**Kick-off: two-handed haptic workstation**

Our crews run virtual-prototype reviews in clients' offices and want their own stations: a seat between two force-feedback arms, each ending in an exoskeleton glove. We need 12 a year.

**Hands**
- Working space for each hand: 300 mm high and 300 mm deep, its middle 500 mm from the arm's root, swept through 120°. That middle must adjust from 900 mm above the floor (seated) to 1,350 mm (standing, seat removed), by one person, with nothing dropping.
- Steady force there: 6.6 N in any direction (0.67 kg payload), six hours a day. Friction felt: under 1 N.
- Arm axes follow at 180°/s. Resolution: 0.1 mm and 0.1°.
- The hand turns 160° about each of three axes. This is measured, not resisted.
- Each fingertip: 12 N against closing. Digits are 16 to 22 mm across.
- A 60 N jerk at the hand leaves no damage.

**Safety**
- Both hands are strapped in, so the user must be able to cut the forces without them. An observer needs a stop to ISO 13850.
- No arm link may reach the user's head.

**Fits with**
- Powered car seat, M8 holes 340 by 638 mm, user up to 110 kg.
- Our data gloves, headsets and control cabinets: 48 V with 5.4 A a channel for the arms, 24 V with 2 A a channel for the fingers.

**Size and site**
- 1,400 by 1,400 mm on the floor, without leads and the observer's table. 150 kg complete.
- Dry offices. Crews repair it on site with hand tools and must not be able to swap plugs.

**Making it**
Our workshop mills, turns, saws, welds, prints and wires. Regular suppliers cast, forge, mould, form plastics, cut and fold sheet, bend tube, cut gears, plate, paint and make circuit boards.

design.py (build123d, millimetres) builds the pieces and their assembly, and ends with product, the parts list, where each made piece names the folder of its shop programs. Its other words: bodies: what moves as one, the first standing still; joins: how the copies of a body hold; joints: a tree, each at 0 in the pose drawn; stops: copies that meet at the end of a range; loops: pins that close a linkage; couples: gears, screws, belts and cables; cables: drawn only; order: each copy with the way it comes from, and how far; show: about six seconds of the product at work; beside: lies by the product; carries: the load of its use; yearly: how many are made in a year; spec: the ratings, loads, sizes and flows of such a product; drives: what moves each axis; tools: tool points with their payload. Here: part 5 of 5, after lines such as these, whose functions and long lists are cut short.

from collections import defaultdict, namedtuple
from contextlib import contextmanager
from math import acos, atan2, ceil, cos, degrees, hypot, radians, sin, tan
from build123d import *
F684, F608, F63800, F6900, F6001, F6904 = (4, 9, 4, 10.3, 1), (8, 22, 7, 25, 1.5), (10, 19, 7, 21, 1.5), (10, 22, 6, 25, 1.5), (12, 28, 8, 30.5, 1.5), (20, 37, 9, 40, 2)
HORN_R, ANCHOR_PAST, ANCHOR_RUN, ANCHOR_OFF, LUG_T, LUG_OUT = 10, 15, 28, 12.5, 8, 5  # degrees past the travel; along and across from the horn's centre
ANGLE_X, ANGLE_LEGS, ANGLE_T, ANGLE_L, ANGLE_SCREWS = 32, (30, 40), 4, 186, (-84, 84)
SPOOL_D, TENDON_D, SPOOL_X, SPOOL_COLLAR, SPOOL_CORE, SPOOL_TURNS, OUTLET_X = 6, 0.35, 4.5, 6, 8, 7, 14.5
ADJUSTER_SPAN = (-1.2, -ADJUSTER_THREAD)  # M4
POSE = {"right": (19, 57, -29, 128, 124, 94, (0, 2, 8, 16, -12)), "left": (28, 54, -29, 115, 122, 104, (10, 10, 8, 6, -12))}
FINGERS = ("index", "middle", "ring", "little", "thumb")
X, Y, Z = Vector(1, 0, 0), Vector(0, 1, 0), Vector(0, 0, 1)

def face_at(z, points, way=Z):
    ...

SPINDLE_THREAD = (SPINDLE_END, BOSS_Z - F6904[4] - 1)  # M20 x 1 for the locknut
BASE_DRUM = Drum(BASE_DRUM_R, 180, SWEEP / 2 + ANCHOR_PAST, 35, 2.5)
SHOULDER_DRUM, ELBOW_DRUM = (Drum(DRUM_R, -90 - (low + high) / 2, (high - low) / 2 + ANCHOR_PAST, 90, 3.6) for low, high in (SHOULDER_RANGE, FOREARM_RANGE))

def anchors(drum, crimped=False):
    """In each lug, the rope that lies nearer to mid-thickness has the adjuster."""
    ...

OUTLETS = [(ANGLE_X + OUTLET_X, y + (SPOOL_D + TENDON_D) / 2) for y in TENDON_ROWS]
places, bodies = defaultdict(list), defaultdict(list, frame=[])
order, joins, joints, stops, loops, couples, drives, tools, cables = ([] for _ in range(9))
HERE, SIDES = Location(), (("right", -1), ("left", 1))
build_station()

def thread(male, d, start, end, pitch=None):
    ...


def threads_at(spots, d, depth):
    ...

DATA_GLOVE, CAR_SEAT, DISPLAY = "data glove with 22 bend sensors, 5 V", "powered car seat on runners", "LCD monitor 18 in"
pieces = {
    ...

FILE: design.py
    "Foot switch": {"bought": "three-position enabling foot switch, hold to run, two channels, 24 V 2 A", "material": "ABS", "finish": "black plastic", "grams": 300},
    "Stop button": {"bought": "latching mushroom stop button 40 in a box, two break contacts, 24 V 2 A", "material": "PC", "finish": "red plastic", "grams": 180},
    "Seat": {"bought": CAR_SEAT, "material": "foam", "finish": "#3a3836 plastic", "grams": 13000},
    "Headset": {"bought": "head-mounted stereo display with head tracker", "material": "ABS", "finish": "#8c8886 plastic", "grams": 1000},
    "Seat base": {"bought": CAR_SEAT, "material": "steel", "finish": "black paint", "grams": 11000},
    "Monitor": {"bought": DISPLAY, "material": "ABS", "finish": "#6f6d6b plastic", "grams": 5000},
    "Screen": {"bought": DISPLAY, "material": "glass", "finish": "#4c4858 plastic", "grams": 900},
    "Monitor stand": {"bought": DISPLAY, "material": "ABS", "finish": "#5e5c5a plastic", "grams": 2000},
    "Monitor table": {"bought": "side table 520 x 440 x 620", "material": "MDF", "finish": "#666562 paint", "grams": 8000},
}
pieces["Cable adjuster"]["threads"] = [thread(True, 4, *[(0, 0, z) for z in ADJUSTER_SPAN])]
pieces["Turret shaft"]["threads"] = [thread(True, F6904[0], *[(0, 0, z) for z in SPINDLE_THREAD], 1)]
pieces["Motor angle"]["threads"] = threads_at(face_at(0, [(OUTLET_X, y) for _, y in OUTLETS], -Z), 4, ANGLE_T)
for name, drum in (("Base drum", BASE_DRUM), ("Shoulder drum", SHOULDER_DRUM), ("Elbow drum", ELBOW_DRUM)):
    pieces[name]["threads"] = threads_at(anchors(drum), 4, LUG_T)


def both(**moves):
    return {f"{side} {joint}": value for joint, pair in moves.items() for side, value in zip(("right", "left"), pair)}


def grip(angle):
    return {f"{side} {finger}": angle / (2 if finger == "thumb" else 1) for side in POSE for finger in FINGERS}


def fan(share):
    return {f"{side} {finger} spread": -s * angle * share for side, s in SIDES for finger, angle in zip(FINGERS, (9, 2, -3, -10, 10))}


product = {
    "name": "Two-handed",
    "yearly": 12,
    "pieces": pieces, "bodies": dict(bodies), "joins": joins, "joints": joints, "stops": stops, "loops": loops, "couples": couples,
    "drives": drives, "tools": tools, "order": order,
    # Rails, for each side; all come from the controller's cabinet, which holds the mains parts and each rail's fuse, and is left out:
    #   48 V, 16 A peak: three current amplifiers of 5.4 A, through the base's motor socket and 2 x 0.5 mm2 leads to the base, shoulder and elbow motors
    #   24 V, 10 A: five current amplifiers of 2 A, through the actuator box's socket and 2 x 0.25 mm2 leads to the tendon motors
    #   5 V, 0.5 A: through the base's encoder socket and the box's socket, by a 16-core trunk to each buffer board; it feeds the encoders and the power lamp
    # Inputs: the base's board takes three motor encoders and three gimbal encoders, the box's board five motor encoders, each by a 4-core lead;
    #   the boards square the signals for the controller's counters. Each glove's lead ends at its interface, which has its own 5 V supply and RS-232 port.
    # Each lead to the cabinet is screened, encoder cores apart from motor cores, and its screens end on the socket's shell.
    # Zero: the encoders count from power-up, so each of the six axes is first laid against one of its stops, and the motors are enabled last.
    # Stop: the enabling pedal and the operator's stop button lie in series in the 24 V coil circuit of the contactor that feeds both motor rails. The drives run only while
    #   the pedal is held half down: lifting the foot or stamping cuts them, and the operator starts them again. The contactor's break contacts, which also close when the
    #   mains fail, short each arm motor. There are no brakes and no fans.
    # Weight: the counterweights take a quarter of it at the shoulder and nearly half at the elbow, and the motors the rest. Without them 5 to 9 N rest on a hand in the rated space,
    #   and an empty arm sinks against its shorted motors until its hand lies on the seat; so each is laid there before it is switched off.
    # Limits: besides the stops, the controller keeps each elbow and wrist 100 from the tracked headset.
    "cables": cables,
    "beside": ["Monitor table-1", "Monitor stand-1", "Monitor-1", "Screen-1"],
    "show": [
        {"move": {**both(base=(-6, 9), shoulder=(-14, -12), elbow=(22, 20), hand=(12, -12)), **grip(36), **fan(1)}, "seconds": 1.4},
        {"move": {**grip(-50), **fan(0)}, "seconds": 0.8},
        {"move": both(base=(4, 12), shoulder=(-4, -18), elbow=(30, 12), yoke=(-15, -15), bow=(12, 15), hand=(28, 10)), "seconds": 1.3},
        {"move": both(base=(-14, 0), shoulder=(-22, -2), elbow=(14, 28), yoke=(15, 15), bow=(-15, -12), hand=(-10, -25)), "seconds": 1.6},
        {"move": {**both(**dict.fromkeys(("base", "shoulder", "elbow", "yoke", "bow", "hand"), (0, 0))), **grip(0)}, "seconds": 1.4},
    ],
    "carries": [{"on": ["Seat-1"], "newtons": 1100}],
    "spec": {"grams": 127700, "volts": 48},  # with the observer's table and monitor
}
